**Kick-off: self-driving power wheelchair**

Our mobility dealers want a one-seat power wheelchair that brakes for obstacles, steers round them, or drives by itself to a point the rider picks. Their customers tire of constant steering or can't do it safely. Dealers fit the chair to each rider in the shop, and families take it along in ordinary cars. We plan 2,000 a year.

**Rider and driving**
- Rider up to 160 kg; at least 10 km/h on the level.
- Drive up, and hold on, a 10 degree ramp. Climb a 50 mm kerb.
- 15 km on one charge at 6 km/h.
- Driving straight, pass a 750 mm doorway; no longer than 1,200 mm. Turn round in one sweep in a 2 m passage.
- Sense obstacles all round.

**Handling**
- At most 85 kg in all. It must come apart without tools into loads of no more than 25 kg.
- The battery goes indoors for charging, in one hand: 8 kg at most.
- Adjustable by hand: seat height by at least 80 mm, the gap between the armrests by at least 60 mm. The rider must be able to transfer from either side.

**Safety and strength**
- The rider's stop button must work even if all software has failed.
- Without power the chair stays put, yet a helper can free it and push it.
- Armrests take 950 N and the footplate 1,200 N, after ISO 7176-8.

**Surroundings**
- Rain and hosing down to IPX5; -10 to 45 °C.

**What it must fit**
- Vehicle docking pins screw in from below with a 5/8-11 UNC thread.
- Bicycle accessories clamp on a 22 mm tube.

Processes and suppliers are open.

## Design

## What 160 kg and a kerb ask of the wheels

With the chair at 70 kg, 230 kg weighs 2,256 N. I place the load 430 mm behind the front axles on a 680 mm wheelbase, so the front carries 830 N and the rear 1,426 N.

- **Ramp:** 2,256 × sin 10° = 392 N. With 45 N of rolling drag, each 254 mm rear wheel needs 437 × 0.127 / 2 = 28 Nm.
- **Kerb, rear wheels:** on the edge they bear 101 mm further forward and carry 2,256 × 430 / (680 - 101) = 1,675 N. That asks for 1,675 N × 0.101 m = 169 Nm for the pair, and for more as the chair tilts back.
- **Kerb, front wheels square on:** 830 × 1.70 = 1.4 kN of push, for 203 mm wheels on a 50 mm edge.

## Choosing the layout

| Question | Chosen | Rejected, and why |
|---|---|---|
| Drive | motor with 12:1 planetary set at each rear wheel | Direct drive: an 86 mm motor gives 3.5 Nm. An equally long one of 180 mm, about what the rim holds, gives 3.5 × (180 / 86)² = 15 Nm, and the ramp needs 28. |
| Steering | each front wheel pair turned by its own motor | Track rod: with the inner wheel at 50° the outer front corner sweeps a 2.6 m circle. Castors swing round on reversing and push the nose off its path. |
| Seat support | one leaning column in the front half | Scissor lift: under the whole seat it would bridge the split between the halves. |
| Transport | two chassis halves, column, seat, battery | One chassis: the halves together are budgeted at 38 kg, over the 25 kg limit. |
| Battery | lithium iron phosphate, 640 Wh | Lead-acid at 35 Wh/kg: 18 kg. |

## Turning within two metres

The outer wheel steers to 61° and the inner to 100°. The chair then turns about a point on the rear axle line, 127 mm from its middle. The footplate's corner goes furthest out, at about 860 mm, so the circle is 1.72 m.

Each corner has twin tyres 68 mm apart, which roll in opposite directions as the fork turns on the spot. What remains is scrub: 0.8 × 415 N × 0.01 m = 3.3 Nm. A 3 Nm gear motor and a 16:40 toothed belt give 7 Nm rated.

The spindle runs in two taper roller bearings. A 2 kN kerb blow at the axle acts 148 mm below its 25 mm section: 297 Nm / 1,534 mm³ = 194 MPa, against a yield of about 750 MPa for quenched and tempered 42CrMo4. Fatigue at the shoulder's notch remains to be calculated.

## Driving, holding and stopping

Each motor gives 3.5 Nm; through 12:1 and losses that is 38 Nm at the wheel, 76 Nm peak. With 11:1 the pair would push with 140 / 0.127 = 1.1 kN at peak, which leaves nothing over for front wheels of 254 mm at a kerb. The 169 Nm that the rear wheels need there is beyond both. At 247 rpm the chair does 11.8 km/h. A spring-applied 6 Nm brake on the motor shaft holds 72 Nm at the wheel, against 25 Nm on the ramp. A lever frees it for pushing.

The stop button sits in a wired loop that enables the drives' supply and the brake coils. Opening it cuts both with no controller involved. A cold or full battery may refuse charge, so the drivers then brake in the motor windings.

## Short springs, small wheels

The rear wheels hang on trailing arms, the front ones on leading links. All four use one damper with 23 mm stroke. Lever ratios turn that into about 11 mm of wheel travel in front and 13 mm behind. That keeps the chair low but limits comfort on rough ground. Anti-tip rollers ride 55 mm high with the springs unloaded, so the rear tyres still reach the ground off a 50 mm kerb.

## A joint that the rider's weight closes

Two steel hook plates on the front half drop over the swing shaft and take a 14 mm rod 138 mm away. The rear wheels' load turns the joint shut: 1,426 N × 0.110 m / 0.138 m = 1.1 kN. The hand latch only stops it from unhooking.

## Column, seat and arms

The column is a 180 × 110 mm tube with 5 mm walls, leaning 23°. An inner tube slides in it on acetal pads. Six positions cover 100 mm of height. An 8 mm pin carries about 1.6 kN along the column: 32 MPa in shear. A gas spring carries the empty seat.

Each armrest slides 38 mm outward and flips up 100° for transfers. A 950 N push over the post, near its front end, twists the slide with 950 × 0.331 = 314 Nm. With 7 mm walls that is 314,000 / (2 × 595 × 7) = 38 MPa of shear, against a shear yield of about 60 MPa for 6061 softened by welding. The weld itself still has to be worked out. The footplate's rails run past their hinge and press up under the tub with about 3 kN.

## Seeing past the rider

A lidar on each front corner looks forward and to its side; a single one on the back would look into the rider. Six pairs of range sensors, three single ones and two cameras fill in near the chair. The rear has only two sensor pairs and a camera.

## Making 2,000 a year

| Pieces | Material | Process and what it asks |
|---|---|---|
| Frames, pod bases, arms, rims | A380 | die cast; draft, ribs, bored seats |
| Beams, column tubes | 6063-T6 | extruded; constant section, drilled |
| Forks, arm spines | 6061-T6 | forged, faced, drilled |
| Seat frame, arm slides | 6061, 6063, 5052 | sawn and laser cut, welded in a jig |
| Hook plates, links | S355 | laser cut, holes reamed |
| Shafts | C45, 42CrMo4 | turned, seats ground |
| Covers, battery case | PC-ABS, ASA | injection moulded; 2.5 mm walls |
| Tyres | natural rubber | solid, moulded |
| Cushions and covers | foam, cloth | moulded; cut and sewn |

Motors, reducers, brakes, dampers, bearings, gas spring, cells, sensors, computer, lap belt and index plungers are bought.

## Cables, assembly and service

Leads run through the beams to the pods. On the driver boards, crossed Hall and encoder leads could make a wheel jerk or turn the wrong way. The Hall plugs therefore have a pitch of 2 mm and the encoder plugs 1.5 mm, and neither fits the other's socket. Inside the column the cable lies in three turns, which take up the seat's travel. Seat and column plug together as the seat drops on. Cables enter the rear bay through slit seals and the front one through foam seals. Gaskets close the rear bay, and both drain through valves.

Build the traction units. Fit the boards in the rear frame, hang the units on it, then add cover and wheels. Build the front half with its steered corners, hook the halves together, fit column and seat, and drop in the battery.

## Check against the brief

| Target | Verdict |
|---|---|
| 160 kg rider | sized for it; to be tested |
| 10 km/h | met: 11.8 |
| 10° ramp | met: 28 Nm needed, 38 rated; the brakes hold 72 against 25 |
| 50 mm kerb | missed from standstill, square on, at 160 kg: 1.4 kN needed, 1.2 kN at peak; the rear wheels then need at least 169 Nm and have 152. One front wheel at a time needs 0.7 kN. With a run-up: to be tested. The front wheels must grow to 254 mm (830 × 1.31 = 1.1 kN, which leaves a margin of 0.1). The lowest seat brings the rider 100 × tan 23° = 42 mm forward and uses up that margin, so the climb has to be tested there. The pods must rise above the larger wheels and stand 25 mm further out on each side, plus the trail that pushing asks for, so that both feet still fit between the wheels; the doorway allows it. From standstill the rear tyres would still slip, as the kerb's edge asks for a grip of 101 / 77 = 1.31 and rubber has about 0.8; for grip and for the missing torque they need the run-up that the wheelbase gives them, to be tested |
| 15 km | to be tested; about 20 km at 32 Wh/km |
| 750 mm doorway | met: 663 with the arms widest, 604 over the front wheels |
| 1,200 mm long | met: 1,046 |
| 2 m passage | met: 1.72 m |
| Obstacles all round | to be tested; the rear is weakest. Braking for them, steering round them and driving to a picked point need software that isn't in the model yet |
| 85 kg | not shown until weighed: the parts now add up to about 77, against a budget of 70.0, an overrun to work off |
| Loads of 25 kg | no tools: met, by latch and plungers. Weights to be checked; heaviest budgeted at 19.8, or 20.1 at most with the belt. Whether the five loads fit an ordinary car has to be tried, as the back doesn't fold |
| Battery 8 kg | to be weighed; cells 4.8, about 6 in all |
| Seat height, arm gap | met: 100 and 76 mm, for 80 and 60 asked |
| Side transfer | met: both arms flip up |
| Stop without software | met by the wired loop |
| Holds unpowered, can be pushed | holding: met. Pushing: missed on bends, straight on to be tested; levers free the brakes, but without power the front wheels don't steer themselves. Each steering drive needs a release and each fork some trail, to follow like a castor; how much has to be worked out against steering torque |
| 950 N and 1,200 N | to be tested |
| IPX5, -10 to 45 °C | to be tested |
| Docking thread, 22 mm tube | both fit: 16 mm of 5/8-11 UNC under the rear frame, and a 22 mm tube. The cast boss needs a strength sum and a crash test to ISO 7176-19 before anyone rides docked |
| 2,000 a year | the processes suit it; assembly time isn't worked out; not costed |

One hazard still open, and one trade-off I accept:
- The stop button brakes at up to 2 × 72 / 0.127 / 230 = 4.9 m/s², unless the rear tyres slide first. That is harsh and stays open: a brake that closes in steps, yet still stops the chair on the ramp, must be designed. Every chair has a lap belt, whose ends are screwed to the seat frame through the accessory tube. These anchors have to be tested with 160 kg at 4.9 m/s².
- Cells are welded and glued, so a worn pack is replaced whole.

## Not yet ready for kerbs, pushing, a hard stop or driving itself

The model that follows has neither the larger front wheels with their raised pods, nor a release and trail for the steering. Both hold up its release. So do the brake that closes in steps, the driving software and the test of the belt's anchors; that test also holds up the first drive with a rider.

design.py (build123d, millimetres) builds the pieces and their assembly, and ends with product, the parts list, where each made piece names the folder of its shop programs. Its other words: bodies: what moves as one, the first standing still; joins: how the copies of a body hold; joints: a tree, each at 0 in the pose drawn; stops: copies that meet at the end of a range; loops: pins that close a linkage; couples: gears, screws, belts and cables; rolls: how it runs on the floor; springs: their two ends; cables: drawn only; order: each copy with the way it comes from, and how far; show: about six seconds of the product at work; along: threaded on before the wire is fixed; seat: steadied by a rider; carries: the load of its use; yearly: how many are made in a year; spec: the ratings, loads, sizes and flows of such a product; drives: what moves each axis; tools: tool points with their payload; tolerances: datums, sizes and fits that matter, by piece. Part 1 of 6:

FILE: design.py
"""Self-driving power chair. x to the rider's left, y rearward from the steering axes, z up from the floor."""

import functools
import math
from collections import namedtuple

from build123d import *


X, Y, Z = Vector(1, 0, 0), Vector(0, 1, 0), Vector(0, 0, 1)
SIDE = Plane.YZ  # side outlines are (y, z), and grow to the left
CUT = Mode.SUBTRACT
Bore = namedtuple("Bore", "at along d depth tap", defaults=(0,))  # tap: length of thread; depth: of the drill's full diameter


def sin(a):
    return math.sin(math.radians(a))


def cos(a):
    return math.cos(math.radians(a))


def tan(a):
    return math.tan(math.radians(a))


def orbit(r, angle, centre=(0, 0)):
    return centre[0] + r * cos(angle), centre[1] + r * sin(angle)


def rect(u0, u1, v0, v1, r):
    """Corners (u, v, radius) of a rectangle; r: one radius or four."""
    return [(*p, k) for p, k in zip([(u0, v0), (u1, v0), (u1, v1), (u0, v1)], r if isinstance(r, tuple) else [r] * 4)]


def both(half):
    """A symmetric outline from its half at u > 0."""
    return half + [(-c[0], *c[1:]) for c in half[::-1] if c[0]]


# Sizes: main layout
WHEELBASE, FRONT_TRACK, REAR_TRACK = 680, 500, 518
REAR_R, FRONT_R = 127, 101.5
STEER = {1: 28, -1: 22}
WALL, CAST, DRAFT = 2.5, 3.5, 1.5  # moulded wall, die-cast wall, degrees
# Inside corners of castings and mouldings are drawn sharp, and take the tool maker's radius
PITCH = {3: 0.5, 4: 0.7, 5: 0.8, 6: 1, 8: 1.25, 10: 1.5, 12: 1, 15.875: 2.309}  # M12 x 1 for the plungers, 5/8-11 UNC
CLEAR, SUNK = {3: 3.4, 4: 4.5, 5: 5.5, 6: 6.6, 8: 9, 10: 11}, {4.5: 8.96, 6.6: 13.44}  # clearance holes, and their countersinks

# Sizes: outer forms, given for the left side
POD_SEAM, POD_TOP, POD_BOTTOM, BEAM_FRONT = 268, 322, 245, 215
POD_PLAN = [(186, -60, 26), (293, -60, 46), (293, 140, 30), (240, 214, 5), (170, 214, 5), (170, 62, 6), (186, 48, 6)]
POD_SHOULDER = [(187, -59, 25), (292, -59, 45), (292, 139, 29), (239, 213, 5, -16), (171, 213, 5, -16), (171, 63, 6, 2), (187, 49, 6, 1)]
POD_CROWN = [(190, -56, 24), (290, -56, 44), (290, 128, 28), (256, 160, 14), (196, 160, 14), (191, 70, 6), (193, 54, 6)]
POD_FLAT = [(206, -40, 12), (274, -40, 30), (274, 120, 16), (250, 144, 8), (212, 144, 8), (207, 72, 6), (208, 56, 6)]
KEEL_PLAN, KEEL_BOTTOM, KEEL_RISE = rect(174, 236, 96, BEAM_FRONT + 3, (8, 8, 6, 6)), 150, 56
LIDAR_AT, LIDAR_D, LIDAR_CAP_D, LIDAR_TOP, COLLAR_D, COLLAR_TOP = (238, 19), 56, 61, 396, 86, 348
WELL_Y, WELL_D, WELL_BOTTOM = 116, 62, 214
BEAM_IN, BEAM_OUT, BEAM_BOTTOM, BEAM_TOP, BEAM_REAR, BEAM_MITRE = 170, 238, 148, 280, 530, 27
BEAM_SECTION = [(BEAM_IN, BEAM_BOTTOM, 2), (231, BEAM_BOTTOM, 6), (231, 160, 4), (226, 166, 3), (236, 172, 4), (234, 243, 2), (BEAM_OUT, 247, 3), (BEAM_OUT, BEAM_TOP, 18), (BEAM_IN, BEAM_TOP, 12)]
DECK_PLAN, DECK_TOP, NOSE_PLAN, NOSE_TOP = rect(-163, 163, 226, 424, 12), 230, rect(-102, 102, 208, 250, 14), 180
COVER_PLAN, COVER_RIM, COVER_TOP = both([(160.2, 534.7, 6), (160.2, 544, 3), (216, 544, 6), (216, 790, 40), (120, 832, 80)]), 224, 275
HUMP_FRONT, HUMP_SEAM, ARCH_DEEP = 548, 620, 10
HUMP = [(COVER_TOP - 1, both([(146, 500, 9), (146, 822, 110)]), 0), (280, both([(116, 502, 9), (116, 818, 90)]), -16),
        (340, both([(104, 504, 9, 22), (98, 796, 75, -10)]), 34), (350, both([(40, 530, 9, 23), (36, 730, 30, -2)]), 0)]
REAR_GUARD_AT, REAR_GUARD_MID, REAR_GUARD_ARC = (660, 118), 79, 122  # centre (y, z); middle, from the front; degrees
REAR_GUARD = [(293, 166, 0), (283, 179, 16), (219, 185, 8), (217.3, 118, 0)]  # (x, radius, round)
FRONT_GUARD, FRONT_GUARD_ARC = both([(44, 127, 0), (43.5, 136, 7), (15, 138.5, 10), (12, 141, 3)]), (34, 146)
FOOT_HALF, FOOT_TOP, FOOT_RAIL, FOOT_TIP = 122, 128, 152, -170
COLUMN_LEAN, COLUMN_W, COLUMN_D, COLUMN_R, COLUMN_WALL, COLUMN_GAP = 23, 180, 110, 38, 5, 1.5
COLUMN_FOOT, COLUMN_SEAM = (292, 110), 372  # (y, z) of the axis at its foot
PAN_TOP, SEAT_PLAN = 556, both([(0, 128, 800), (222, 150, 110), (231, 420, 900), (224, 594, 45)])
SHELL_LEVELS = [(PAN_TOP, SEAT_PLAN, 0), (512, both([(0, 146, 700), (206, 168, 105), (221, 420, 900), (217, 590, 40)]), 20),
                (490, both([(0, 206, 600), (172, 222, 70), (184, 420, 800), (182, 578, 25)]), 14), (490, both([(0, 226, 500), (154, 240, 52), (166, 420, 700), (164, 562, 12)]), 0)]
BULGE_PLAN, BULGE_BOTTOM, SHELL_LEDGE, PIPING = rect(146, 212, 432, 520, 26), 466, (225, 332, 394, 511.5), 1.5  # the ledge: out to x, from y to y, at z
ARM_X, ARM_IN, ARM_SEAM, ARM_OUT, ARM_TOP, POST_LEAN = 256.5, 234, 251, 279, 729, 19
ARM_PIVOT, ARM_TAIL_R, ARM_TAIL_ANGLE = (533, 634), 23, 25
TAIL = [orbit(ARM_TAIL_R * 2 ** 0.5, ARM_TAIL_ANGLE + a, ARM_PIVOT) for a in (-45, 45)]
ARM_OUTLINE = [(149, 572, 26), (457, 572, 70), (*TAIL[0], 22), (*TAIL[1], 22), (449, 620, 30), (222, 620, 16), (184.5, ARM_TOP, 3), (94.5, ARM_TOP, 3)]
HEAD_RIM, DECK_T = [(20, 779), (220, 789), (272, 821), (532, 824)], 3.5
# y, shoulder, bottom, half width at the rim and at the bottom, blend
HEAD_ROWS = [(46, 767, 761, 26, 18, 0), (54, 761, 750, 35.5, 25, 6), (86, 759, 730, 35.5, 22, 5), (188, 762, 730, 35.5, 22, 3), (197, 766, 748, 35.5, 23, 4),
             (220, 775, 762, 35.5, 26, 10), (272, 812, 801, 35, 26, 14), (492, 817, 810, 32, 25, 10), (522, 820, 816, 22, 16, 0)]
CARRIER_AT, CARRIER_LEAN, CARRIER_OUTLINE = (464, 570), 11, rect(-42, 42, -144, 0, (40, 40, 6, 6))
BACK_HINGE, BACK_LEAN, BACK_FACE = (618, 526), 19, 20  # the back's frame: x across, y up the back, z forward from its bracket
BACK_OUTLINE = both([(180, 124, 55), (202, 290, 400), (180, 414, 88), (0, 432, 1000)])
BACK_RIM = 32

# Sizes: standard parts
CAP_HEAD, BUTTON_HEAD = {3: 5.5, 4: 7, 5: 8.5, 6: 10, 8: 13}, {3: (5.7, 1.65), 4: (7.6, 2.2), 5: (9.5, 2.75), 6: (10.5, 3.3), 8: (14, 4.4)}
PAN_HEAD, PILOT = {2.9: (5.5, 2.4), 4.2: (8, 3.5)}, {2.9: 2.3, 4.2: 3.3}
CLIPS = {8: (16, 1), 9: (18.5, 1.1), 19: (24.4, 1.2)}  # groove: outside, thickness. DIN 6799, and DIN 471 for a shaft of 20
B6001, B6201, B6004, B32005 = (12, 28, 8), (12, 32, 10), (20, 42, 12), (25, 47, 15)
SEAT_6201, SEAT_6004, SEAT_32005 = B6201[1] - 0.02, B6004[1] - 0.02, B32005[1] - 0.02  # N7
PLUNGERS = {"flanged": (8, 12, 7), "large": (8, 12, 7), "small": (5, 8, 6), "clamping": (5, 12, 6)}  # pin, thread or spigot, stroke
KNOBS = {"button": (12, 12, 3), "disc": (20, 20, 5), "mushroom": (21, 21, 10), "paddle": (18, 34, 4), "star": (28, 28, 12)}
CLAMP_NECK = 8  # a clamping plunger's body is a screw, which its star knob turns
INDEX_HOLE, FLANGE_T, FLANGE_SCREWS = {8: 8.7, 5: 5.5}, 4, 15  # the holes leave room for the play of the guides
SHOULDER_HEAD = {8: (13, 5.5), 10: (16, 7), 12: (18, 9)}
PIN_D, PIN_GRIP = 10, 26.5
MAGNET, HOLDER_STEPS = (6, 3), [(6, -3, 0), (10, 0, 6)]  # the holder keeps an encoder's magnet 3 off its steel shaft
DRAIN_STEM, DRAIN_HOLE, DRAIN_RING, UMBRELLA_D = 5, 3, 6, 19  # a drain valve's hole, the four flow holes round it and their radius, and the umbrella under them
DAMPER_L, DAMPER_STROKE, SPRING_D, SPRING_SEATS = 116.5, 23, 29, (21, 96)
SPRING_WIRE, SPRING_FREE = {"front": 3.5, "rear": 4}, {"front": 81, "rear": 80}  # the empty chair stands on its stops; a rider of 75 kg sinks it a quarter of the stroke, one of 160 kg half

# Sizes: wheels. Each is built about its axle, z outward from the middle of the tyre.
Wheel = namedtuple("Wheel", "r half shoulder blocks seat barrel web dish")
FRONT = Wheel(FRONT_R, 15, 10, 40, 83, 13, 0, 50)
REAR = Wheel(REAR_R, 31, 16, 44, 102, 27, 14, 57)
TWIN, HUB_ENDS, HUB_SHOULDER = 34, (-20, 7), (-10, -3)  # a bearing on each side of the tyre's middle
WHEEL_BOLTS, WHEEL_PILOT = [orbit(24, 45 + 90 * k) for k in range(4)], 24

# Sizes: steered corner. The fork is built in its own frame: x across, y rearward, z from the floor; the link is built flat, its x and y being the fork's y and z.
LINK_PIVOT, DAMPER_EYE, DAMPER_TOP = (55, FRONT_R), (-66, 104), (-34, 216)
LINK_GAP, LINK_T, AXLE_SEAT, AXLE_END = 8, 5, 16, TWIN + 10.2
LINK_OUTLINE = [(-77, 92, 10.5), (0, 85, 60), (67, 90, 11), (67, 113, 11), (0, 118, 60), (-77, 115, 10.5)]
LINK_BORES = [Bore((*p, LINK_T), -Z, d, LINK_T) for p, d in ((LINK_PIVOT, PIN_D + 0.05), (DAMPER_EYE, PIN_D + 0.05), ((0, FRONT_R), AXLE_SEAT))]
FORK_TOP, FORK_HALF, CROWN_HALF, FORK_PIN_Z, GUARD_SCREW_Y = 232, 7.5, 16, 208, 26
FORK_OUTLINE = [(-45, 205, 11), (-20.5, 205, 3), (-19.5, 181, 6), (22, 181, 14), (40, 158, 30), (42, 88.5, 12.5), (68, 88.5, 12.5), (73, 168, 50), (50, 218, 30), (38, FORK_TOP + 2.5, 4), (-44, FORK_TOP + 2.5, 10)]
FORK_BOSS = [(-18.5, 182.5, 5), (23, 182.5, 14), (42, 158, 20), (43, 140, 10), (69, 140, 10), (71, 168, 48), (48, 217, 28), (37, FORK_TOP + 2.2, 4), (-18.5, FORK_TOP + 2.2, 3)]
STUB_D, STUB_END, SPINDLE_COLLAR, SPINDLE_FLATS, SPINDLE_NUT, SPINDLE_END = 24, 189, 30, 21, 294.5, 303
STEER_BEARINGS, POD_BOSS = (250, 270), (243, 285)  # undersides of the two bearings, back to back; ends of their boss
FORK_BORES = [Bore((CROWN_HALF, 0, FORK_PIN_Z), -X, 6, 2 * CROWN_HALF), Bore((FORK_HALF, *LINK_PIVOT), -X, 12, 15), Bore((FORK_HALF, *DAMPER_TOP), -X, PIN_D + 0.05, 15),
              *[Bore((0, k * GUARD_SCREW_Y, FORK_TOP), -Z, 3, 9, 7) for k in (1, -1)]]
BELT_PITCH, PULLEY_TEETH, BELT_Z = 5, (16, 40), (287.5, 302.5)
MOTOR_EAR_Z, MOTOR_EARS = 278, [(FRONT_TRACK / 2, WELL_Y + k * 37) for k in (1, -1)]
LIDAR_PLATE_Z, LIDAR_POSTS, LIDAR_SCREWS = 313, [(208, -16), (208, 60), (250, 62)], [orbit(24, a, LIDAR_AT) for a in (25, 155, 205)]
ENCODER_SCREWS, LIDAR_WAY = [(FRONT_TRACK / 2 + k * 9, -19) for k in (1, -1)], (238, 42)
POD_SCREWS, POD_SCREW_Z = [(207, -42), (198, 82), (246, 171)], 298
POD_RIB_TOP, POD_RIB_T, POD_SPINE = 283, 5.5, 218.5  # the ribs carry a kerb's blow from the bearings to the keel
POD_RIBS = [((231, 16), (POD_SPINE, 93), 0), ((269, 16), (272, 94), 0), ((250, 24), (250, 85), 7)]  # from, to, how far under the top
BEAM_PORTS, BEAM_PINS, BEAM_WAY = [(187, 176), (221, 176), (189, 233), (208, 233)], [(219, 162), (187, 252)], (204, 212)  # (x, z) of the beam's screws, dowels and cable way
POD_FLANGE, TUNNEL_W, KEY_HOLE = 8, 12, 12  # the lower screws lie in tunnels open below; a key reaches the upper through plugged holes
WELL_DRAIN, WEEP_D, LIDAR_HOLE = (FRONT_TRACK / 2, WELL_Y, WELL_BOTTOM), 3.6, LIDAR_CAP_D + 4  # a valve under the motor, and a seal round the lidar
POCKET_WEEPS, KEEL_WEEPS = [(222, -35), (260, -40), (279, -12), (280, 45), (236, 60), (261, 50)], [(204, 205, 152), (225, 200, 181), (225, 135, 186)]  # at the lowest of each pocket between the ribs
POD_BORES = [*(Bore((*p, z), -Z, 4, 13, 10) for points, z in ((MOTOR_EARS, MOTOR_EAR_Z), (LIDAR_POSTS, POD_RIB_TOP)) for p in points),
             *(Bore((x, KEEL_PLAN[0][1], z), Y, KEY_HOLE, 6) for x, z in BEAM_PORTS[2:]),
             *(Bore((x, BEAM_FRONT, z), -Y, d, POD_FLANGE + 1) for points, d in ((BEAM_PORTS, CLEAR[6]), (BEAM_PINS, 6), ([BEAM_WAY], 24)) for x, z in points)]
POD_EYES = [Plane((294, 102, 295), x_dir=Y, z_dir=X), Plane((207, -60.5, 295), x_dir=X, z_dir=-Y)]
CORNER_SLOT = (232, 18, 277, 297)  # from x, back to y, z to z
POD_PANEL, POD_DOTS = Plane((186.55, 6, 285), x_dir=-Y, z_dir=(-32, 0, 1)), 28  # a sunk panel in the shell's inner side, with a round pip at each end

# Sizes: traction unit, built about its axle: z is the distance from the chair's middle, x runs along the swing arm to the rear.
SWING_L, SWING_TILT, LUG_R, REAR_DAMPER_X, REAR_DAMPER_Z = 111, 8, 90, 190, 242
SWING_PIVOT, SWING_LUG = (orbit(r, SWING_TILT, (WHEELBASE, REAR_R)) for r in (-SWING_L, LUG_R))
REAR_DAMPER_TOP = (SWING_LUG[0] - math.sqrt(DAMPER_L ** 2 - (REAR_DAMPER_Z - SWING_LUG[1]) ** 2), REAR_DAMPER_Z)
DRIVE_R, TIE_SCREWS, TRACTION_RATIO = 47, [orbit(53, a) for a in range(45, 360, 90)], 12
BRAKE_Z, CUP_Z, GEARBOX_Z, NOSE_END = (86, 108), (108, 174), (180, 218), 262
STATOR_D, STACK, ROTOR_D, GEARBOX_D, BRAKE_SCREWS, BRAKE_THROW = 86, (128, 163), 54, 84, [orbit(29, a) for a in (60, 180, 300)], 18
CUP_WAY, CUP_HOLE, WAVE_GAP = 119.5, 16, 1.2  # the rotor's rear bearing floats on a wave washer
MOTOR_LEADS = [(-3, -1.4, 4), (0, 2.2, 4), (3, -1.4, 4), (0, -4.8, 3)]  # across, along the axle, diameter: three phases and the Hall cable
MOTOR_BEARINGS, OUTPUT_BEARINGS, OUTPUT_FLANGE = (112, 171), (218, 243), (263, REAR_TRACK / 2 + REAR.web - 2)
SWING_BOSS, BUSH_D, SHAFT_D, SLEEVE_D = (171, 219), 23, 20, 26
SWING_BORES = [Bore((*p, GEARBOX_Z[0]), Z, 5, 12, 12) for p in TIE_SCREWS] + [Bore((-SWING_L, 0, SWING_BOSS[0]), Z, BUSH_D, 48), Bore((LUG_R, 0, REAR_DAMPER_X - 7.5), Z, PIN_D + 0.05, 15)]
CUP_BORES = [Bore((*p, CUP_Z[0]), Z, 4, 11, 11) for p in BRAKE_SCREWS] + [Bore((-DRIVE_R + 1, 0, CUP_WAY), X, CUP_HOLE, 6)]
FLANGE_BORES = [Bore((*p, OUTPUT_FLANGE[1]), -Z, 8, 8, 8) for p in WHEEL_BOLTS]
ROTOR_FLATS, OUTPUT_FLATS = (9, (80, 103), (180, 194)), (15, (198, 214))

# Sizes: rear chassis and battery
FRAME_PLAN, FRAME_RIM, TRAY_Z = rect(-160, 160, 535, 817, (8, 8, 60, 60)), 252, 192
FRAME_WELLS = [(rect(-156, 156, 539, 610, 6), 90), (rect(-50, 50, 570, 784, 10), 89), (rect(-22, 22, 760, 806, 6), 168)]  # plan and bottom: cross box, trough, dock's pocket
JOINT_ROD, JOINT_ROD_D, HOOK_IN, HOOK_T = (514, 238), 14, 165, 5
COVER_SCREWS, BATTERY_PIN = [(k * 170, y) for k in (1, -1) for y in (604, 748)], (0, 816.3, 214)
DRIVER_BOARD, POWER_BOARD, HUB_BOARD = (120, 56), (110, 76), (70, 56)
DRIVER_PLUGS = {"brake": (-16, -23, 180), "hall": (-41, 23.5, 0), "encoder": (-37, -23, 0), "bus in": (-56, 6.5, 90), "bus out": (-56, -6.5, 90)}  # x, y, turn
DRIVER_TERMINALS = {"plus": (-7.2, 22), "minus": (3.2, 22), **{phase: (52.5, 13.5 * k) for phase, k in zip("UVW", (1, 0, -1))}}  # M4, for ring lugs
POWER_PLUGS = {"battery": (48, 14, 90), "right": (-18, 29, 180), "left": (-18, 12.5, 180), "front": (-18, -4, 180), "right bus": (-51, 7, 90), "left bus": (-51, -5, 90), "battery bus": (-44, 7, 90),
               "signals": (-44, -6.5, 90), "right sensor": (-36, 7, 90), "left sensor": (-36, -5, 90)}
HUB_PLUGS = {"loom": (0, -22.5, 0), "right": (31, -3.5, 90), "left": (-31, 0, 270), "usb": (15, 24, 0)}
POWER_FUSES = {name: (4.5, POWER_PLUGS[name][1]) for name in ("right", "left", "front")}
REAR_DRIVERS, REAR_DRIVER_Z, POWER_AT = [(k * 82, 574) for k in (1, -1)], 132, (0, 716, 112)
COOLING_RIB, PAD_T = rect(50, 58, 550, 598, 1.5), 1.5  # it lies under all six transistors of a rear driver, and the swing shaft passes through it
TIP_AXLE, TIP_ROLLER_D, TIP_HALF, TIP_T = (857, 80), 50, 58, 5  # the rollers ride 55 high, and so clear a kerb of 50 when the rear tyres are down
TIP_SCREWS, TIP_SPAN, TIP_UNDER = [(k * x, y) for k in (1, -1) for x, y in ((34, 716), (16, 768))], (704, 790), FRAME_WELLS[1][1] - TIP_T
DOCK_AT, DOCK_SCREW, DOCKING_HOLE_Y, GROMMET_AT, LOOM_Z = (0, 785.5), (29, 790), 636, (632, 160), 180
EYE_LEAD = (56, 816.8, 243)  # where a rear sensor's lead enters the frame
FRAME_LEADS, LOOM_LEADS = [*MOTOR_LEADS, (-4, 3.6, 3), (4, 3.6, 3)], [(0, -1.8, 8.5), (0, 4.6, 3)]
FRAME_BORES = [*[Bore((k * 155, *SWING_PIVOT), X * -k, SHAFT_D, 106) for k in (1, -1)], *[Bore((k * 160, *JOINT_ROD), X * -k, JOINT_ROD_D, 8) for k in (1, -1)],
               *[Bore((k * 181.8, *REAR_DAMPER_TOP), X * -k, 8, 19, 15) for k in (1, -1)], *[Bore((*p, 89), Z, 6, 15, 15) for p in TIP_SCREWS],
               *[Bore((k * 49, *GROMMET_AT), X * -k, 18, 5) for k in (1, -1)], *[Bore((k * EYE_LEAD[0], *EYE_LEAD[1:]), -Y, 8, 5) for k in (1, -1)],
               Bore((0, 538, LOOM_Z), Y, 18, 5), Bore(BATTERY_PIN, -Y, 12, 8, 8), Bore((0, DOCKING_HOLE_Y, 89), Z, 15.875, 22, 16)]
FRAME_DRAINS = [(0, 600, 89), (0, 692, 89), *((k * 128, y, TRAY_Z) for k in (1, -1) for y in (626, 770))]  # the battery's ribs dam rain off the wells
GUARD_SCREWS = [(REAR_GUARD_AT[0] - 136 * cos(REAR_GUARD_MID + a), REAR_GUARD_AT[1] + 136 * sin(REAR_GUARD_MID + a)) for a in (-16, 16)]
GUARD_BORES = [Bore((217, k * 136 * sin(16), 136 * cos(16)), X, CLEAR[5], 4) for k in (1, -1)]
COVER_BORES = [Bore((k * 216, *p), X * -k, CLEAR[5], 4) for k in (1, -1) for p in GUARD_SCREWS]
REAR_EYES = [Plane((k * 56, 832.5, 246), x_dir=Z, z_dir=Y) for k in (1, -1)]
BATTERY_PLAN, BATTERY_BOTTOM, BATTERY_RIM = both([(108.6, 624.6, 5), (105.3, 807, 82)]), 202, 296
LID_PLAN, BATTERY_FLANGE, BATTERY_LIP = both([(112, HUMP_SEAM + 1, 1), (109, 811, 84)]), BATTERY_RIM - 1.4, 1.8  # the tub's flange follows the lid's rim, and a lip stands inside their gasket
DOCK_WELL, DOCK_ROOF, VENT_AT = rect(-17, 17, -10, 10, 2), BATTERY_BOTTOM + 16, (76, 692)  # the dock plug lies in a well, so that the battery stands on its floor
BAY_LEDGE, BAY_OPENING, SKIRT_FOOT = 290, 2.8, FRAME_RIM + 1.4  # the battery's flange shuts the cover's opening, and the cover's skirt the frame
# Foam gaskets, each squeezed by 30%: the outline that it follows, how far inside that its two edges lie, thickness
FRAME_GASKET, BAY_GASKET, LID_GASKET = (FRAME_PLAN, -0.3, 3.8, 2), (LID_PLAN, -0.4, BAY_OPENING, 3), (LID_PLAN, 0.2, 3.6, 2)
CELL_D, CELL_L, CELL_PITCH, CELL_FRONT, CELL_Z = 40.5, 135, 41.5, 635, 227.5
CELLS = [(k * CELL_PITCH, CELL_Z + row * CELL_PITCH * sin(60)) for k, row in ((-1, 0), (0, 0), (1, 0), (1.5, 1), (1, 2), (0.5, 1), (-0.5, 1), (0, 2), (-1, 2), (-1.5, 1))]  # in series
HOLDER_FOOT, HOLDER_DEEP, HOLDER_HOLE, BUS_BAR = rect(-64, 64, BATTERY_BOTTOM + WALL, CELL_Z, 2), 9, CELL_D - 8, rect(-29, 29, -8, 8, 4)
BATTERY_WELL, GUIDE_HIGH, SCOOP, SCOOP_Y = 12, 38, rect(-45, 45, 324.5, 344, 5), (714, 738)  # the hand's way into the lid from behind: its end, and the edge of its roof
LID_SCREWS, LID_SCREW_Z, GRIP_AT = [(k * 93, y) for k in (1, -1) for y in (662, 722)], BATTERY_RIM + 10, (0, 688)
LAMP_BORES = [Bore((k * 80.5, 780.5, 318.5), Vector(-k * 0.58, -0.64, -0.5).normalized(), 14, 6) for k in (1, -1)]
CHARGE_BORE = Bore((0, 806, 309), Vector(0, -cos(20), -sin(20)), 18, 8)

# Sizes: front chassis
BEAM_ROOM = [(179, 157, 2), (222, 157, 2), (222, 168, 2), (232.5, 174, 3), (231, 244, 3), (235, 248, 3), (235, 277, 15), (179, 277, 8)]
TUB_RIM, TUB_FLANGE, TUB_SCREWS = BEAM_BOTTOM, 6, [(200, y) for y in (246, 325, 404)]
SUMP_PLAN, SUMP_BOTTOM, DECK_SCREWS = rect(-104, 104, 222, 382, 14), 92, [(k * x, y) for k in (1, -1) for x, y in ((146, 244), (146, 406), (70, 406))]
HOOK_SCREWS, LATCH_PIVOT, LATCH_X, LATCH_THROW, HANDLE_TOP = [(459, 166), (438, 194), (438, 220), (468, 220)], (444, 252), 103.5, 14, (503, 346)
LATCH_SPRING, LATCH_TAB_Z = (117, 404, DECK_TOP + 1.5), LATCH_PIVOT[1] + 4  # a shoulder screw holds the spring, and its head stops the latch when the halves are apart
HOOK_PINS = [(438, 166), (488, 220)]  # two dowels carry the chassis' bending moment
LATCH_KEEPER = (LATCH_PIVOT[0], LATCH_PIVOT[1] + 10.2)  # the head of a screw shuts the slot over the latch's rod
DECK_WAY, DECK_LOOM_Z = (392, 196), 162  # where the cables pass into the beams, and in from the rear chassis: through slit foam seals, which the notched deck comes down on
WAY_SEAL, LOOM_SEAL = (rect(-18, 18, TUB_RIM - DECK_WAY[1], 17, (1, 1, 8, 8)), 10, 14), (rect(-14, 14, TUB_RIM - DECK_LOOM_Z, 14, (1, 1, 6, 6)), 10, 12)  # outline, thickness, hole
BEAM_BORES = [*[Bore((x, BEAM_FRONT, z), Y, 6, 22, 18) for x, z in BEAM_PORTS], *[Bore((x, BEAM_FRONT, z), Y, 6, 13) for x, z in BEAM_PINS],
              *[Bore((*p, BEAM_BOTTOM), Z, 6, 9, 9) for p in TUB_SCREWS], *[Bore((BEAM_IN, *p), X, 8, 9, 9) for p in HOOK_SCREWS],
              *[Bore((BEAM_IN, *p), X, 8, 9) for p in HOOK_PINS], Bore((BEAM_IN, *LATCH_KEEPER), X, 6, 9, 9), Bore((BEAM_IN, *DECK_WAY), X, 20, 9)]
COLLAR_RISE, COLUMN_PIN_Z, GLIDE_SCREW = 7, 247, (330, 237)  # a screw with an acetal tip on each side takes up the column's play in the collar
DECK_BORES = [Bore(LATCH_SPRING, -Z, 6, 14.5, 12.5), *[Bore((*p, TUB_RIM), Z, 4, 15, 12) for p in DECK_SCREWS], *[Bore((k * 99.5, *GLIDE_SCREW), X * -k, 8, 8.5, 8.5) for k in (1, -1)]]
FRONT_DRIVERS, COMPUTER_AT, COMPUTER_EARS, BOARD_Z, STACK_GAP = (-128, 314), (131, 325), [(12, 66), (12, -66)], TUB_RIM + 8, 32
FUSE_AT, FUSE_SIZE, SUMP_LANE = (-30, 404), (24, 14, 12), [(95.3, 101), (60, 101), (36, 113), (17, 113)]  # the outlet's fuse, and the leads' way under the column to its socket
TUB_RIBS, SUMP_DRAIN = (236, 276, 308, 362), 345  # the ribs carry the column and the footplate's arms out to the beams
JOINT_SOCKET_Y, SOCKET_SCREWS, PLUG_KEY = 452, 24, both([(14, -6, 1), (11, 6, 1)])
FOOT_HINGE, FOOT_FLOOR, FOOT_UNDER, FOOT_FOLD, RAIL_T = (100, 115), FOOT_TOP - 2, 106, 98, 6  # folded, the plate passes under the seat at its lowest
FOOT_ARM, FOOT_TAIL = (FOOT_HALF + 0.7, FOOT_HALF + 7.5, FOOT_HINGE[0] - 14, 312, 98), 158  # the tub's arms beside the plate: x to x, y to y, down to z
FOOT_LEDGE = FOOT_HINGE[0] + (FOOT_RAIL - FOOT_HINGE[1] + (TUB_RIM - FOOT_HINGE[1]) * sin(FOOT_FOLD - 90)) / cos(FOOT_FOLD - 90)  # the rails lean on its front edge when folded
FOOT_PLAN = [(-FOOT_HALF, -142, 12), (0, FOOT_TIP - 9, 340), (FOOT_HALF, -142, 12), (FOOT_HALF, FOOT_TAIL, 3), (-FOOT_HALF, FOOT_TAIL, 3)]
FOOT_BORES = [Bore((k * FOOT_HALF, *FOOT_HINGE), X * -k, 10.1, RAIL_T + 1) for k in (1, -1)]
COLUMN = Plane((0, *COLUMN_FOOT), x_dir=X, z_dir=(0, sin(COLUMN_LEAN), cos(COLUMN_LEAN)))  # the column's frame: z up its axis
COLUMN_SECTION = rect(-COLUMN_W / 2, COLUMN_W / 2, -COLUMN_D / 2, COLUMN_D / 2, COLUMN_R)

# Sizes: column and seat frame
SEAT_DROP, SEAT_STEPS, INNER_FOOT, PAN_T, SOCKET_FOOT = 100, 6, 211, 4, 494
SEAT_TRAVEL, PAN_UNDER = SEAT_DROP / cos(COLUMN_LEAN), PAN_TOP - PAN_T
SEAT_LANDING = (INNER_FOOT - COLUMN_FOOT[1]) / cos(COLUMN_LEAN)  # just past the lowest step the inner tube's foot lands on the tub's ribs
HEIGHT_PIN, HEIGHT_STOP, HEIGHT_WINDOW, SEAT_PIN_Z = (10, 214), 178, (257, 275), 536  # (across, along) and along the column; on the socket's axis
GLIDE_LEVELS, GLIDE_T, GLIDE_SIZE, GLIDE_PEG = (226, 357, 508, 537), 1.3, (28, 20), 8  # pads on the inner tube's corners, in three thicknesses that are picked to fit the extrusions
SPIGOT_FOOT, SPIGOT_WALL, SPIGOT_EDGE, SPIGOT_PAD_Z = 430, 4, 46, 443  # two channels reach from the pan down into the inner tube, and give the seat a lever of 100 against tipping
SPIGOT_INSET = 2 * (COLUMN_WALL + COLUMN_GAP)
GAS_AT, GAS_EYES, GAS_D = (35, 33), (38, 438), (15, 6)  # the gas spring lies along the column's rear wall
GAS_NOTCH = GAS_EYES[0] + SEAT_LANDING + 9
COUPLING_W, COUPLING_AT, COUPLING_HIGH, COUPLING_SCREWS = 44, 438, 18, 14  # seat and column plug into each other on the front wall
RAIL_X, RAIL_W, RAIL_H, RAIL_Y, CHEEK_X, CHEEK_T = COLUMN_W / 2, 25, 40, (190, 560), 170, 8
SLIDE_Z, SLEEVE_END, SLIDE_SIDE, SLIDE_START, WIDTH_TRAVEL, WIDTH_PIN_X, WIDTH_STOP_X = PAN_UNDER - RAIL_H / 2, 226, 31.4, 116, 38, 179, 165  # the stop's slot stays inside the sleeve
SLEEVE_BORE, SLEEVE_UNDER = 32, 24  # the sleeve's thick floor carries a clamp, which presses the slide against its roof
SLIDE_WALL = 7  # it carries the arm's twist where the weld has softened it
SLIDE_Y = COLUMN_FOOT[0] + (SLIDE_Z - COLUMN_FOOT[1]) * tan(COLUMN_LEAN)
SHELL_SCREWS, LOOP_X, LOOP_Y, LOOP_Z, SEAT_HUB, USB_HUB = [(k * (RAIL_X + RAIL_W / 2), y) for k in (1, -1) for y in (262, 540)], (128, 176), 275, 482, (0, 476, PAN_UNDER - 5), (-52, 459)
PAN_WINDOWS = [rect(-78, 78, 190, 290, 20), rect(-78, 78, 305, 411, 20)]
SEAT_RIBS, SEAT_RIB_END, SEAT_RIB_T = (200, 296, 375), 193, 8  # they carry the pan's sides out from the rails, for a transfer
SEAT_TOP, SEAT_SLOPE = 629, 5.5
CLOTH, TAPE_T, SEAT_ZIP = 1, 3, rect(-180, 180, 548, 554, 2)  # the covers' stretch cloth, hook-and-loop tape, and the slit for a zip
SEAT_BASE, SEAT_TAPES, BACK_TAPES = PAN_TOP + TAPE_T, (125, 350, 300), (70, 246, 76)  # tapes 50 wide: x, middle, length

# Sizes: back. Bracket and shell are built in the back's frame.
BACK = Pos(0, *BACK_HINGE) * Rot(90 - BACK_LEAN, 0, 0) * Pos(0, 0, BACK_FACE)
BACK_STEP, BACK_RANGE, BRACKET_T, BRACKET_R, BRACKET_DEPTH, BRACKET_FLANGE = 3, (-50, 25), 5, 7, 38, (-15, 300)
BRACKET_TAPER, BACK_SHIM = (168, 10), 0.5  # the flanges run to the top, and narrow from there by so much
BACK_PIN, BACK_STOP, BACK_HEIGHT_PIN, BACK_SCREWS, CAMERA_SCREW = (150, -24), (62, -24), 235, [(k * 132, v) for k in (1, -1) for v in (200, 260)], 100
BRACKET_BORES = [Bore((k * (CHEEK_X - 0.5), *p), X * -k, d, BRACKET_T, tap) for k in (1, -1) for p, d, tap in (((0, -BACK_FACE), 10.1, 0), (BACK_PIN, 8, BRACKET_T), (BACK_STOP, 6, BRACKET_T))]
BRACKET_BORES += [Bore((0, BACK_HEIGHT_PIN, 0), -Z, 8, BRACKET_T, BRACKET_T)]
BACK_BORES = [Bore((*p, 0), Z, 6, 12, 12) for p in BACK_SCREWS] + [Bore((0, BACK_HEIGHT_PIN - v, 0), Z, INDEX_HOLE[5], 7) for v in range(BACK_RANGE[0], BACK_RANGE[1] + 1, 25)]
TUBE_D, TUBE_BEND, TUBE_CORNER, TUBE_SLOPE, TUBE_LEG, TUBE_HOLES = 22, 45, (748, 657), 22, 126, (14, 50)  # bicycle clamps fit the 22 mm tube
TUBE_X, INSERT_STEPS = CHEEK_X + CHEEK_T + 2 + TUBE_D / 2, [(TUBE_D, -3, 0), (TUBE_D - 3.3, 0, TUBE_HOLES[1] + 10)]
INSERT_BORES = [Bore((TUBE_D / 2 - 1.5, 0, s), -X, CLEAR[6], TUBE_D - 3) for s in TUBE_HOLES]
TUBE_SCREWS = [orbit(s - TUBE_LEG, TUBE_SLOPE, TUBE_CORNER) for s in TUBE_HOLES]
BELT_W, BELT_L, BELT_T = 38, 360, 3.5  # half a lap belt at its shortest, where its webbing lies double

# Sizes: arms, given for the left side
PLATE_T, ARM_FLIP, TONGUE_R, TONGUE_EDGE, ARM_REST, ARM_LATCH = 10, 100, 17, -47, (444, 590), (480, 607)
PIVOT_D, PIVOT_BUSH, PIVOT_FLANGE, PIVOT_WASHER, PIVOT_SUNK, ARM_FLOOR = 14, 16, 36, 1.5, 3, 7  # a flanged pin clamps the tongue between two bronze washers, and these faces take a push from the side
LUG_ARC, LUG_INSIDE, LIP_END = (60, 105), 11.9, 32  # the arm's stop is a stout lug in a cut-out of the tongue's head; degrees from the rear
PIVOT_CORES = [*((15.5, a, 7.4) for a in (0, 42, 122, 320)), (16, 164, 9), (13, 205, 5.5), (17, 242, 8), (16.5, 279, 8.4)]  # radius, angle, diameter: they thin the seat
WASHER_NOTCH = [(*orbit(r, a), k) for r, a, k in ((LUG_INSIDE - 0.7, LUG_ARC[0] - 1, 0.5), (24, LUG_ARC[0] - 1, 0), (24, LUG_ARC[1] + 1, 0), (LUG_INSIDE - 0.7, LUG_ARC[1] + 1, 0.5))]  # the lug keys the washers
ARM_BRACES = [(226, 577), (254, 616), (292, 577), (330, 616), (368, 577), (406, 616), ARM_REST, (ARM_REST[0], 616)]  # the zigzag rib takes the twist of a push from the side
BRACE_T, BRACE_KNOT, ELBOW_BEAD = 4.4, 9, [(176, 575.5), (226, 575.5)]  # beside post and tongue it runs on lower, and a bead thickens the wall ahead of its first knot
PLATE_X, ARM_BOSS, ARM_LIP, ARM_STRIP = ARM_X - PLATE_T / 2, ARM_X - PLATE_T / 2 - PIVOT_WASHER, 265, (10, 78)
PIVOT_LEADS = PLATE_X + PLATE_T + PIVOT_WASHER + 6.4  # the cables turn about the pivot outside the pin's flange
POST_TOP, POST_TRAVEL, POST_HALF, POST_SCREWS, POST_PIN, HEAD_SCREWS = (139.5, ARM_TOP), 40, 24, [(-4, -26), (-4, -94)], (16, -30), (116, 140, 164)
POST_FOOT, POST_GUIDES, POST_PLAY, POST_SHIM = -148, (-26, -100), 0.2, 1.8  # two ribs, milled to the post's width, carry its moment; the screws only keep it in
TRIM_SCREWS, LIGHT_Z, LIGHT_OUT, COVER_HOLES = [(186, 688), (221, 605), (406, 594)], (592, 636), 267.5, (-80, -116)
HEAD_FOOT, PANEL_Y, PANEL_SCREWS, PAD_Y, PAD_SCREWS, NOSE_SCREW, NOSE_SILL, STEM_W = 730, (100, 188), (90, 203), (284, 516), (330, 462), 66, 768, 38
SPINE_W, SPINE_ROOT, SPINE_END, SPINE_STOCK = 39, (734, 759), 478, 1.5  # the forged spine inside the head carries a rider who pushes up on the pad
HEAD_PORT = Bore((-30, 92, 746.5), Vector(cos(24), 0, sin(24)), 10, 7)
CONVERTER_AT, CONVERTER_LEAN, CONVERTER_SIZE = (26.3, 95, 748), 22.5, (16, 22, 10)  # the outlet's converter gives its heat to the head's wall
STEM_KNUCKLE = (37.5, NOSE_SILL - 2)
SCREEN_WAY, STEM_WAY_Z, HEAD_WAY, PAN_WAY, BRACKET_WAY = (7, 14), NOSE_SILL + 8.2, (11, 152), (-48, 506), (-48, 28)  # holes for cables
JOYSTICK_Y, JOYSTICK_TILT, SCREEN_AT, SCREEN_TILT, SCREEN_SIZE, SCREEN_DEEP, SCREEN_SCREWS = 172, 10, (24, 826), 38, (76, 100), 12, (-6, 30)


# Shapes that many pieces use


def shrunk(corners, d, keep=()):
    """An anticlockwise outline moved inward by d; the edges in keep move a tenth as far."""
    out, n = [], len(corners)
    for i, c in enumerate(corners):
        p, q = corners[i - 1], corners[(i + 1) % n]
        a, b = Vector(c[0] - p[0], c[1] - p[1]).normalized(), Vector(q[0] - c[0], q[1] - c[1]).normalized()
        da, db = (d / 10 if k % n in keep else d for k in (i - 1, i))
        turn = a.cross(b).Z
        move = (b * da - a * db) / turn
        out.append((c[0] + move.X, c[1] + move.Y, c[2] and max(c[2] - math.copysign(1, turn) * min(da, db, key=abs), min(c[2], 1)), *c[3:]))
    return out


def rounds(ring):
    """For each corner (point, radius) of a ring: where its arc starts, the corner, where it ends, and the arc's weight."""
    ways = [((ring[i - 1][0] - p), (ring[(i + 1) % len(ring)][0] - p)) for i, (p, _) in enumerate(ring)]
    turns = [180 - a.get_angle(b) for a, b in ways]
    legs = [r * tan(t / 2) for (_, r), t in zip(ring, turns)]
    fits = [min(1, (b.length - 0.4) / max(legs[i] + legs[(i + 1) % len(ring)], 1e-9)) for i, (_, b) in enumerate(ways)]
    legs = [leg * min(fits[i - 1], fits[i]) for i, leg in enumerate(legs)]
    return [(p + a.normalized() * leg, p, p + b.normalized() * leg, cos(t / 2)) for (p, _), (a, b), leg, t in zip(ring, ways, legs, turns)]


def outline(corners, plane=Plane.XY, w=0):
    """The face inside corners (u, v, radius), at height w over the plane."""
    arcs = rounds([(plane.from_local_coords((c[0], c[1], w)), c[2]) for c in corners])
    edges = []
    for (a, p, b, k), after in zip(arcs, arcs[1:] + arcs[:1]):
        if (a - b).length > 1e-6:
            edges.append(Edge.make_three_point_arc(a, (a + b + p * 2 * k) / (2 + 2 * k), b))
        edges.append(Edge.make_line(b, after[0]))
    return Face(Wire(edges))


def slab(corners, w0, w1, plane=Plane.XY):
    return Solid.extrude(outline(corners, plane, w0), plane.z_dir * (w1 - w0))


def spun(profile, angle=360):
    """Corners (r, z, radius) turned about z."""
    return Solid.revolve(outline([(*c, 0)[:3] for c in profile], Plane.XZ), angle, Axis.Z)


def skin(rings, blends):
    """A smooth solid through rings of rounded corners; at each ring the crease is rounded over the length in blends."""
    def curve(points):
        return Edge.make_line(points[0][0], points[1][0]) if len(points) == 2 else Edge.make_bezier(*(p for p, _ in points), weights=[k for _, k in points])

    def between(a, b, t):
        k, m = a[1] * (1 - t), b[1] * t
        return (a[0] * k + b[0] * m) / (k + m), k + m

    def toward(i, j):
        span = max((p[0] - q[0]).length for p, q in zip(nets[i], nets[j]))
        return [between(a, b, blends[i] / max(span, (blends[i] + blends[j]) * 1.03)) for a, b in zip(nets[i], nets[j])]

    def raised(line):
        """The same curve with one more control point."""
        return [line[0], *(between(line[i], line[i - 1], i / len(line)) for i in range(1, len(line))), line[-1]]

    nets = [[point for a, p, b, k in rounds(ring) for point in ((a, 1), (p, k), (b, 1))] for ring in rings]
    count = len(nets[0])
    runs = [run for j, (_, r) in enumerate(rings[0]) for run in ([3 * j, 3 * j + 1, 3 * j + 2] * bool(r), [3 * j + 2, (3 * j + 3) % count]) if run]
    bands, last = [], nets[0]
    for i in range(1, len(nets)):
        before, after = (toward(i, i - 1), toward(i, i + 1)) if blends[i] else (nets[i], nets[i])
        bands.append([last, before])
        if blends[i]:
            bands.append([before, [(p, k * 0.75) for p, k in nets[i]], after])
        last = after
    faces = [Face(Wire([curve([net[j] for j in run]) for run in runs])) for net in (nets[0], nets[-1])]
    for band in bands:
        for run in runs:
            grid = [[net[j] for j in run] for net in band]
            points = [p for row in grid for p, _ in row]
            normal = (grid[-1][-1][0] - points[0]).cross(grid[-1][0][0] - grid[0][-1][0]).normalized()
            if max(abs((p - points[0]).dot(normal)) for p in points) < 1e-8:
                faces.append(Face(Wire([curve(grid[0]), curve([row[-1] for row in grid]), curve(grid[-1]), curve([row[0] for row in grid])])))
            else:
                for _ in range(2 * (len(grid) + len(run) - 4)):
                    grid = [raised(line) for line in zip(*grid)]
                faces.append(Face.make_bezier_surface([[p for p, _ in row] for row in grid], [[k for _, k in row] for row in grid]))
    return Solid(Shell(faces))


def hull(levels, inset=0, plane=Plane.XY):
    """A body through levels (height, corners, blend) from its rim to its top; a corner's fourth number lifts it, and a negative blend is hollow.
    With an inset it is the room inside, which runs past the rim."""
    way = math.copysign(1, levels[-1][0] - levels[0][0])
    rings = [[(plane.from_local_coords((c[0], c[1], w + sum(c[3:]) - way * (inset if i else min(inset, 1)))), c[2]) for c in shrunk(corners, inset)] for i, (w, corners, _) in enumerate(levels)]
    return skin(rings, [b and max(abs(b - inset), 1) for _, _, b in levels])

def tub(corners, rim, top, edge=0, inset=0, plane=Plane.XY, draft=DRAFT, keep=()):
    """A drafted body from its rim to its top, whose top edge has the radius edge."""
    crown = shrunk(corners, abs(top - rim) * tan(draft))
    cap = [(top, shrunk(crown, max(edge, inset + 1) - inset + 0.5, keep), 0)] if edge else []
    return hull([(rim, corners, 0), (top, crown, edge), *cap], inset, plane)


def rod(at, along, d, length, draft=0):
    """A round bar or pin that starts at a point, and narrows by its draft."""
    plane = Plane(Vector(at), z_dir=Vector(along))
    return Solid.make_cone(d / 2, d / 2 - length * tan(draft), length, plane) if draft else Solid.make_cylinder(d / 2, length, plane)


def block(x0, x1, y0, y1, z0, z1):
    return Solid.make_box(x1 - x0, y1 - y0, z1 - z0, Plane((x0, y0, z0)))


def seated(at, up):
    """The place of a piece whose z axis points along up."""
    return Location(Plane(Vector(at), z_dir=Vector(up)))


def drilled(bores):
    """What drill and tap take away: threads at their major diameter, blind holes with the drill's point."""
    out = []
    for b in bores:
        core = (b.d - PITCH[b.d] if b.tap else b.d) / 2
        thread = [(b.d / 2, -1), (b.d / 2, b.tap), (core, b.tap)] if 0 < b.tap < b.depth else [(b.d / 2, -1)]
        core = b.d / 2 if b.tap >= b.depth else core
        out.append(seated(b.at, b.along) * spun([(0, -1), *thread, (core, b.depth), (0, b.depth + core * tan(31))]))
    return out


def drain_holes(x, y, z):
    """The seat of a drain valve, cored in a floor whose underside lies at z."""
    return [rod((*p, z - 1), Z, d, CAST + 2, -1.5) for p, d in [((x, y), DRAIN_STEM), *((orbit(DRAIN_RING, a, (x, y)), DRAIN_HOLE) for a in range(45, 360, 90))]]


def right_hand(left):
    with BuildPart() as piece:
        add(mirror(left, Plane.YZ, mode=Mode.PRIVATE))
    return piece.part


# Outer forms. With an inset each gives the room inside it.


@functools.cache
def pod_top(inset=0):
    dome = hull([(POD_SEAM, POD_PLAN, 0), (300, POD_SHOULDER, 4), (POD_TOP, POD_CROWN, 14), (POD_TOP, POD_FLAT, 0)], inset)
    r = COLLAR_D / 2 - inset
    collar = Pos(*LIDAR_AT) * spun([(0, POD_TOP - 12), (r + 4, POD_TOP - 12), (r + 3.6, POD_TOP - inset / 2, 3 - inset), (r - 0.2, POD_TOP + 4 - inset / 2, 5 + inset), (r - 1.5, COLLAR_TOP - inset, 5 - inset), (0, COLLAR_TOP - inset)])
    return dome.fuse(collar)


@functools.cache
def pod_bottom(inset=0):
    pan = tub(POD_PLAN, POD_SEAM, POD_BOTTOM, 12, inset, draft=3)
    plan = [(x, y - inset * (y > BEAM_FRONT), r) for x, y, r in KEEL_PLAN]
    floor = [(x, y, r, KEEL_RISE * (BEAM_FRONT - y + inset * (y > WELL_Y)) / 115) for x, y, r in shrunk(plan, 2.5)]
    flat = [(x, y, r, KEEL_RISE * (BEAM_FRONT - y + inset * (y > WELL_Y)) / 115) for x, y, r in shrunk(plan, 12 - inset)]
    keel = hull([(POD_SEAM, plan, 0), (KEEL_BOTTOM, floor, 9), (KEEL_BOTTOM, flat, 0)], inset)
    r = WELL_D / 2 - inset
    well = Pos(FRONT_TRACK / 2, WELL_Y) * spun([(0, WELL_BOTTOM + inset), (r, WELL_BOTTOM + inset, 6 - inset), (r + 1.2, 258), (0, 258)])
    return pan.fuse(keel).fuse(well)


@functools.cache
def hump(inset=0):
    return hull(HUMP, inset)


def head_rim(y):
    (a, low), (b, high) = next(pair for pair in zip(HEAD_RIM, HEAD_RIM[1:]) if y <= pair[1][0])
    return low + (high - low) * (y - a) / (b - a)


def under_rim(lift=0):
    """All that lies under the head's cranked rim."""
    (y0, z0), (y1, z1) = HEAD_RIM[0], HEAD_RIM[-1]
    return slab([(y0 - 99, 600, 0), (y1 + 99, 600, 0), (y1 + 99, z1 + lift, 0), *[(y, z + lift, 30 * (y0 < y < y1)) for y, z in HEAD_RIM[::-1]], (y0 - 99, z0 + lift, 0)], -150, 150, SIDE)


def head_rings(section, inset=0):
    """A body through the head's rows. section gives half of each: (x, z, radius). Nose and tail are drafted from the rim."""
    rings, last = [], len(HEAD_ROWS) - 1
    for i, row in enumerate(HEAD_ROWS):
        y, end = row[0] + inset * ((i < 2) - (i == last) - (i in (3, 4))), (i < 2) - (i == last)
        half = section(i, head_rim(row[0]), *row[1:5])
        lean = end * math.copysign(tan(2), head_rim(row[0]) - 3 - half[0][1])
        rings.append([(Vector(u, y + lean * (head_rim(row[0]) - z), z), r) for u, z, r in both(half)])
    return skin(rings, [row[5] for row in HEAD_ROWS])


@functools.cache
def head_bottom(inset=0):
    def section(i, rim, shoulder, bottom, wide, narrow):
        a, b = HEAD_ROWS[max(i - 1, 0)], HEAD_ROWS[min(i + 1, len(HEAD_ROWS) - 1)]
        lift = inset * math.hypot(1, (b[2] - a[2]) / (b[0] - a[0]))
        return [(narrow - inset * 0.6, bottom + lift, 6 - inset), (wide - inset - (rim - shoulder) * tan(2), shoulder + lift / 2, 8 - inset), (wide - inset + (5 + inset) * tan(2), rim + 5 + inset, 0)]
    return head_rings(section, inset)


def head_top():
    return head_rings(lambda i, rim, shoulder, bottom, wide, narrow: [(wide + 0.14, rim - 2, 0), (wide - 0.25, rim + DECK_T, 2)])


def arm_inside(inset=0):
    return tub(ARM_OUTLINE, ARM_SEAM, ARM_IN, 7, inset, SIDE, keep=(6,))


def arm_outside(inset=0):
    return tub(ARM_OUTLINE, ARM_SEAM, ARM_OUT, 14, inset, SIDE, keep=(6,))


def carrier_outside(inset=0):
    return tub(CARRIER_OUTLINE, 0, 21, 10, inset, keep=(2,)).fuse(tub(rect(-32, 32, -134, -34, (30, 30, 22, 22)), 12, 29, 7, inset, draft=14))


def back_pan(inset=0):
    return hull([(BACK_RIM, BACK_OUTLINE, 0), (16, shrunk(BACK_OUTLINE, 3), 9), (0, shrunk(BACK_OUTLINE, 34), 10), (0, shrunk(BACK_OUTLINE, 48), 0)], inset)


@functools.cache
def seat_tub(inset=0):
    bulge = tub(BULGE_PLAN, 530, BULGE_BOTTOM, 14, inset, draft=8)
    return hull(SHELL_LEVELS, inset).fuse(bulge, bulge.mirror(Plane.YZ))


# Standard and bought parts


def turned(profile):
    with BuildPart() as piece:
        with BuildSketch(Plane.XZ):
            add(outline([(*c, 0)[:3] for c in profile]))
        revolve(axis=Axis.Z)
    return piece.part


def ring(bore, outside, z0, z1):
    return turned([(bore / 2, z0), (outside / 2, z0), (outside / 2, z1), (bore / 2, z1)])


def flatted(d, across, z0, z1):
    """A round with two flats that face along x."""
    return rod((0, 0, z0), Z, d, z1 - z0) & block(-across / 2, across / 2, -d, d, z0, z1)


def hexagon(across, z0, z1):
    return slab([(*orbit(across / 2 / cos(30), 60 * k), 0) for k in range(6)], z0, z1)


@functools.cache
def socket_screw(d, length, button=False):
    wide, high = BUTTON_HEAD[d] if button else (CAP_HEAD[d], d)
    head = [(wide / 2, high * 0.15), (wide * 0.43, high * 0.55), (wide * 0.22, high)] if button else [(wide / 2, high * 0.9), (wide / 2 - high * 0.1, high)]
    with BuildPart() as screw:
        add(spun([(0, -length), (d * 0.4, -length), (d / 2, d * 0.1 - length), (d / 2, 0), (wide / 2, 0), *head, (0, high)]))
        add(hexagon(d * (0.6 if button else 0.8), high * 0.45, high), mode=CUT)
    return screw.part


@functools.cache
def tapping_screw(d, length):
    wide, high = PAN_HEAD[d]
    with BuildPart() as screw:
        add(spun([(0, -length), (d / 10, -length), (d / 2, d * 0.8 - length), (d / 2, 0), (wide / 2, 0), (wide / 2, high * 0.58), (wide * 0.33, high), (0, high)]))
        add([block(-a, a, -b, b, high / 2, high) for a, b in ((d / 2.2, 0.4), (0.4, d / 2.2))], mode=CUT)
    return screw.part


@functools.cache
def shoulder_screw(d, length, thread, thread_length):
    """ISO 7379. The origin is the shoulder's end, and its length lies in the middle of its tolerance."""
    length, (wide, high) = length + 0.1, SHOULDER_HEAD[d]
    with BuildPart() as screw:
        add(spun([(0, -thread_length), (thread / 2, -thread_length), (thread / 2, 0), (d / 2 - 0.02, 0), (d / 2 - 0.02, length), (wide / 2, length), (wide / 2, length + high), (0, length + high)]))
        add(hexagon(d / 2, length + d * 0.3, length + d), mode=CUT)
    return screw.part


def countersunk_screw(d, length):
    with BuildPart() as screw:
        add(spun([(0, -length), (d * 0.4, -length), (d / 2, d * 0.1 - length), (d / 2, -d * 0.62), (d * 1.12, 0), (0, 0)]))
        add(hexagon(d * 0.62, -d * 0.45, 0), mode=CUT)
    return screw.part


@functools.cache
def nut(d, across, high, collar=0):
    """The collar holds a nylon ring."""
    with BuildPart() as piece:
        add(hexagon(across, 0, high))
        if collar:
            add(rod((0, 0, high), Z, across * 0.94, collar, 20))
        Cylinder(d / 2, 3 * high, mode=CUT)
    return piece.part


@functools.cache
def e_clip(groove):
    """Its mouth looks along +x."""
    outside, thick = CLIPS[groove]
    with BuildPart() as clip:
        add(ring(groove, outside, 0, thick))
        add(block(0, outside, -groove * 0.425, groove * 0.425, -1, 3), mode=CUT)
    return clip.part


def circlip():
    outside, thick = CLIPS[19]
    with BuildPart() as clip:
        add(ring(19, outside, 0, thick))
        add(block(0, outside, -1.5, 1.5, -1, 3), mode=CUT)
    return clip.part


def dowel(d, length):
    return turned([(0, 0), (d * 0.4, 0), (d / 2, d / 10), (d / 2, length - d / 10), (d * 0.4, length), (0, length)])


@functools.cache
def inner_ring(size):
    return ring(size[0], size[0] + (size[1] - size[0]) * 0.32, 0, size[2])


@functools.cache
def outer_ring(size):
    bore, outside, wide = size
    r, shield = (bore + (outside - bore) * 0.32) / 2 + 0.05, outside / 2 - (outside - bore) * 0.16
    return turned([(r, 0.3), (shield, 0.3), (shield, 0), (outside / 2, 0), (outside / 2, wide), (shield, wide), (shield, wide - 0.3), (r, wide - 0.3)])


@functools.cache
def lip_seal(shaft, outside, wide):
    return turned([(shaft / 2, 0), (outside / 2, 0), (outside / 2, wide), (outside / 2 - 2, wide), (outside / 2 - 2, 1.5), (shaft / 2 + 2, 1.5), (shaft / 2 + 2, wide - 1), (shaft / 2, wide - 1)])


@functools.cache
def clevis_pin():
    """ISO 2341 with a groove for a clip; the origin is under its head."""
    r, groove = PIN_D / 2 - 0.02, -PIN_GRIP - 0.1
    return turned([(0, groove - 3), (r - 0.5, groove - 3), (r, groove - 2.5), (r, groove - 1.05), (4, groove - 1.05), (4, groove), (r, groove), (r, 0), (7, 0), (7, 2), (0, 2)])


@functools.cache
def plunger_body(size, wall):
    """Spring index plunger; the origin is on the face of the wall that it screws into, or that its flange lies on."""
    pin, thread, _ = PLUNGERS[size]
    with BuildPart() as body:
        if size == "flanged":
            add([rod((0, 0, -wall), Z, thread - 0.05, wall), slab(rect(-9, 9, -FLANGE_SCREWS - 7, FLANGE_SCREWS + 7, 8.5), 0, FLANGE_T)])
            with Locations((0, FLANGE_SCREWS), (0, -FLANGE_SCREWS)):
                add(spun([(0, 0), (2.25, 0), (2.25, FLANGE_T - 2.23), (4.48, FLANGE_T), (0, FLANGE_T)]), mode=CUT)
        elif size == "clamping":
            add(rod((0, 0, -wall), Z, thread, wall + CLAMP_NECK))
        else:
            add([rod((0, 0, -wall), Z, thread, wall), hexagon(thread + 1, 0, 2)])
        Cylinder(pin / 2 + 0.03, 40, mode=CUT)
    return body.part


@functools.cache
def plunger_pin(size, wall, stem, grip):
    (pin, thread, stroke), (a, b, high) = PLUNGERS[size], KNOBS[grip]
    tip, seat = 0.5 - wall - stroke, {"flanged": FLANGE_T, "clamping": CLAMP_NECK}.get(size, 2)
    with BuildPart() as knob:
        add(spun([(0, tip), (pin / 2 - 0.6, tip), (pin / 2, tip + 0.6), (pin / 2, seat), (thread / 2, seat), (thread / 2, stem), (0, stem)]))
        add(tub(rect(-a / 2, a / 2, -b / 2, b / 2, a / 2 - 0.5), stem, stem + high, 2) if a < b else spun([(0, stem), (a / 2, stem), (a / 2, stem + high, high * 0.4), (0, stem + high)]))
        if grip == "star":
            with PolarLocations(a / 2 + 2, 6):
                add(rod((0, 0, stem), Z, 9, high), mode=CUT)
    return knob.part


@functools.cache
def damper_body():
    """The origin is its eye, whose pin lies along x. The piston's stroke ends on buffers inside."""
    seat = SPRING_SEATS[0]
    with BuildPart() as body:
        add(rod((-7.75, 0, 0), X, 18, 15.5))
        add(spun([(0, 6), (6, 6), (6, seat - 3), (15, seat - 3), (15, seat), (9, seat), (9, 68), (3.55, 68), (3.55, 56), (6.05, 56), (6.05, 50 - DAMPER_STROKE), (0, 50 - DAMPER_STROKE)]))
        add(rod((-9, 0, 0), X, PIN_D + 0.05, 18), mode=CUT)
    return body.part


@functools.cache
def damper_rod():
    seat = SPRING_SEATS[1]
    return turned([(0, 50), (6, 50), (6, 56), (3.5, 56), (3.5, seat - 4), (3, seat - 4), (3, seat + 4), (0, seat + 4)])


def damper_clevis():
    """It screws onto the rod, and is the spring's second seat."""
    seat = SPRING_SEATS[1]
    with BuildPart() as piece:
        add(spun([(0, seat - 4), (9, seat - 4), (9, seat), (15, seat), (15, seat + 3), (0, seat + 3)]))
        add(slab(rect(-9, 9, seat + 3, DAMPER_L + 9, (0, 0, 8.5, 8.5)), -13, 13, SIDE))
        add([block(-8, 8, -10, 10, seat + 6, DAMPER_L + 10), rod((-14, 0, DAMPER_L), X, PIN_D + 0.05, 28), rod((0, 0, seat - 4), Z, 6, 10)], mode=CUT)
    return piece.part


def make_front_spring():
    return ring(SPRING_D - 2 * SPRING_WIRE["front"], SPRING_D, 0, SPRING_SEATS[1] - SPRING_SEATS[0])


def make_rear_spring():
    return ring(SPRING_D - 2 * SPRING_WIRE["rear"], SPRING_D, 0, SPRING_SEATS[1] - SPRING_SEATS[0])
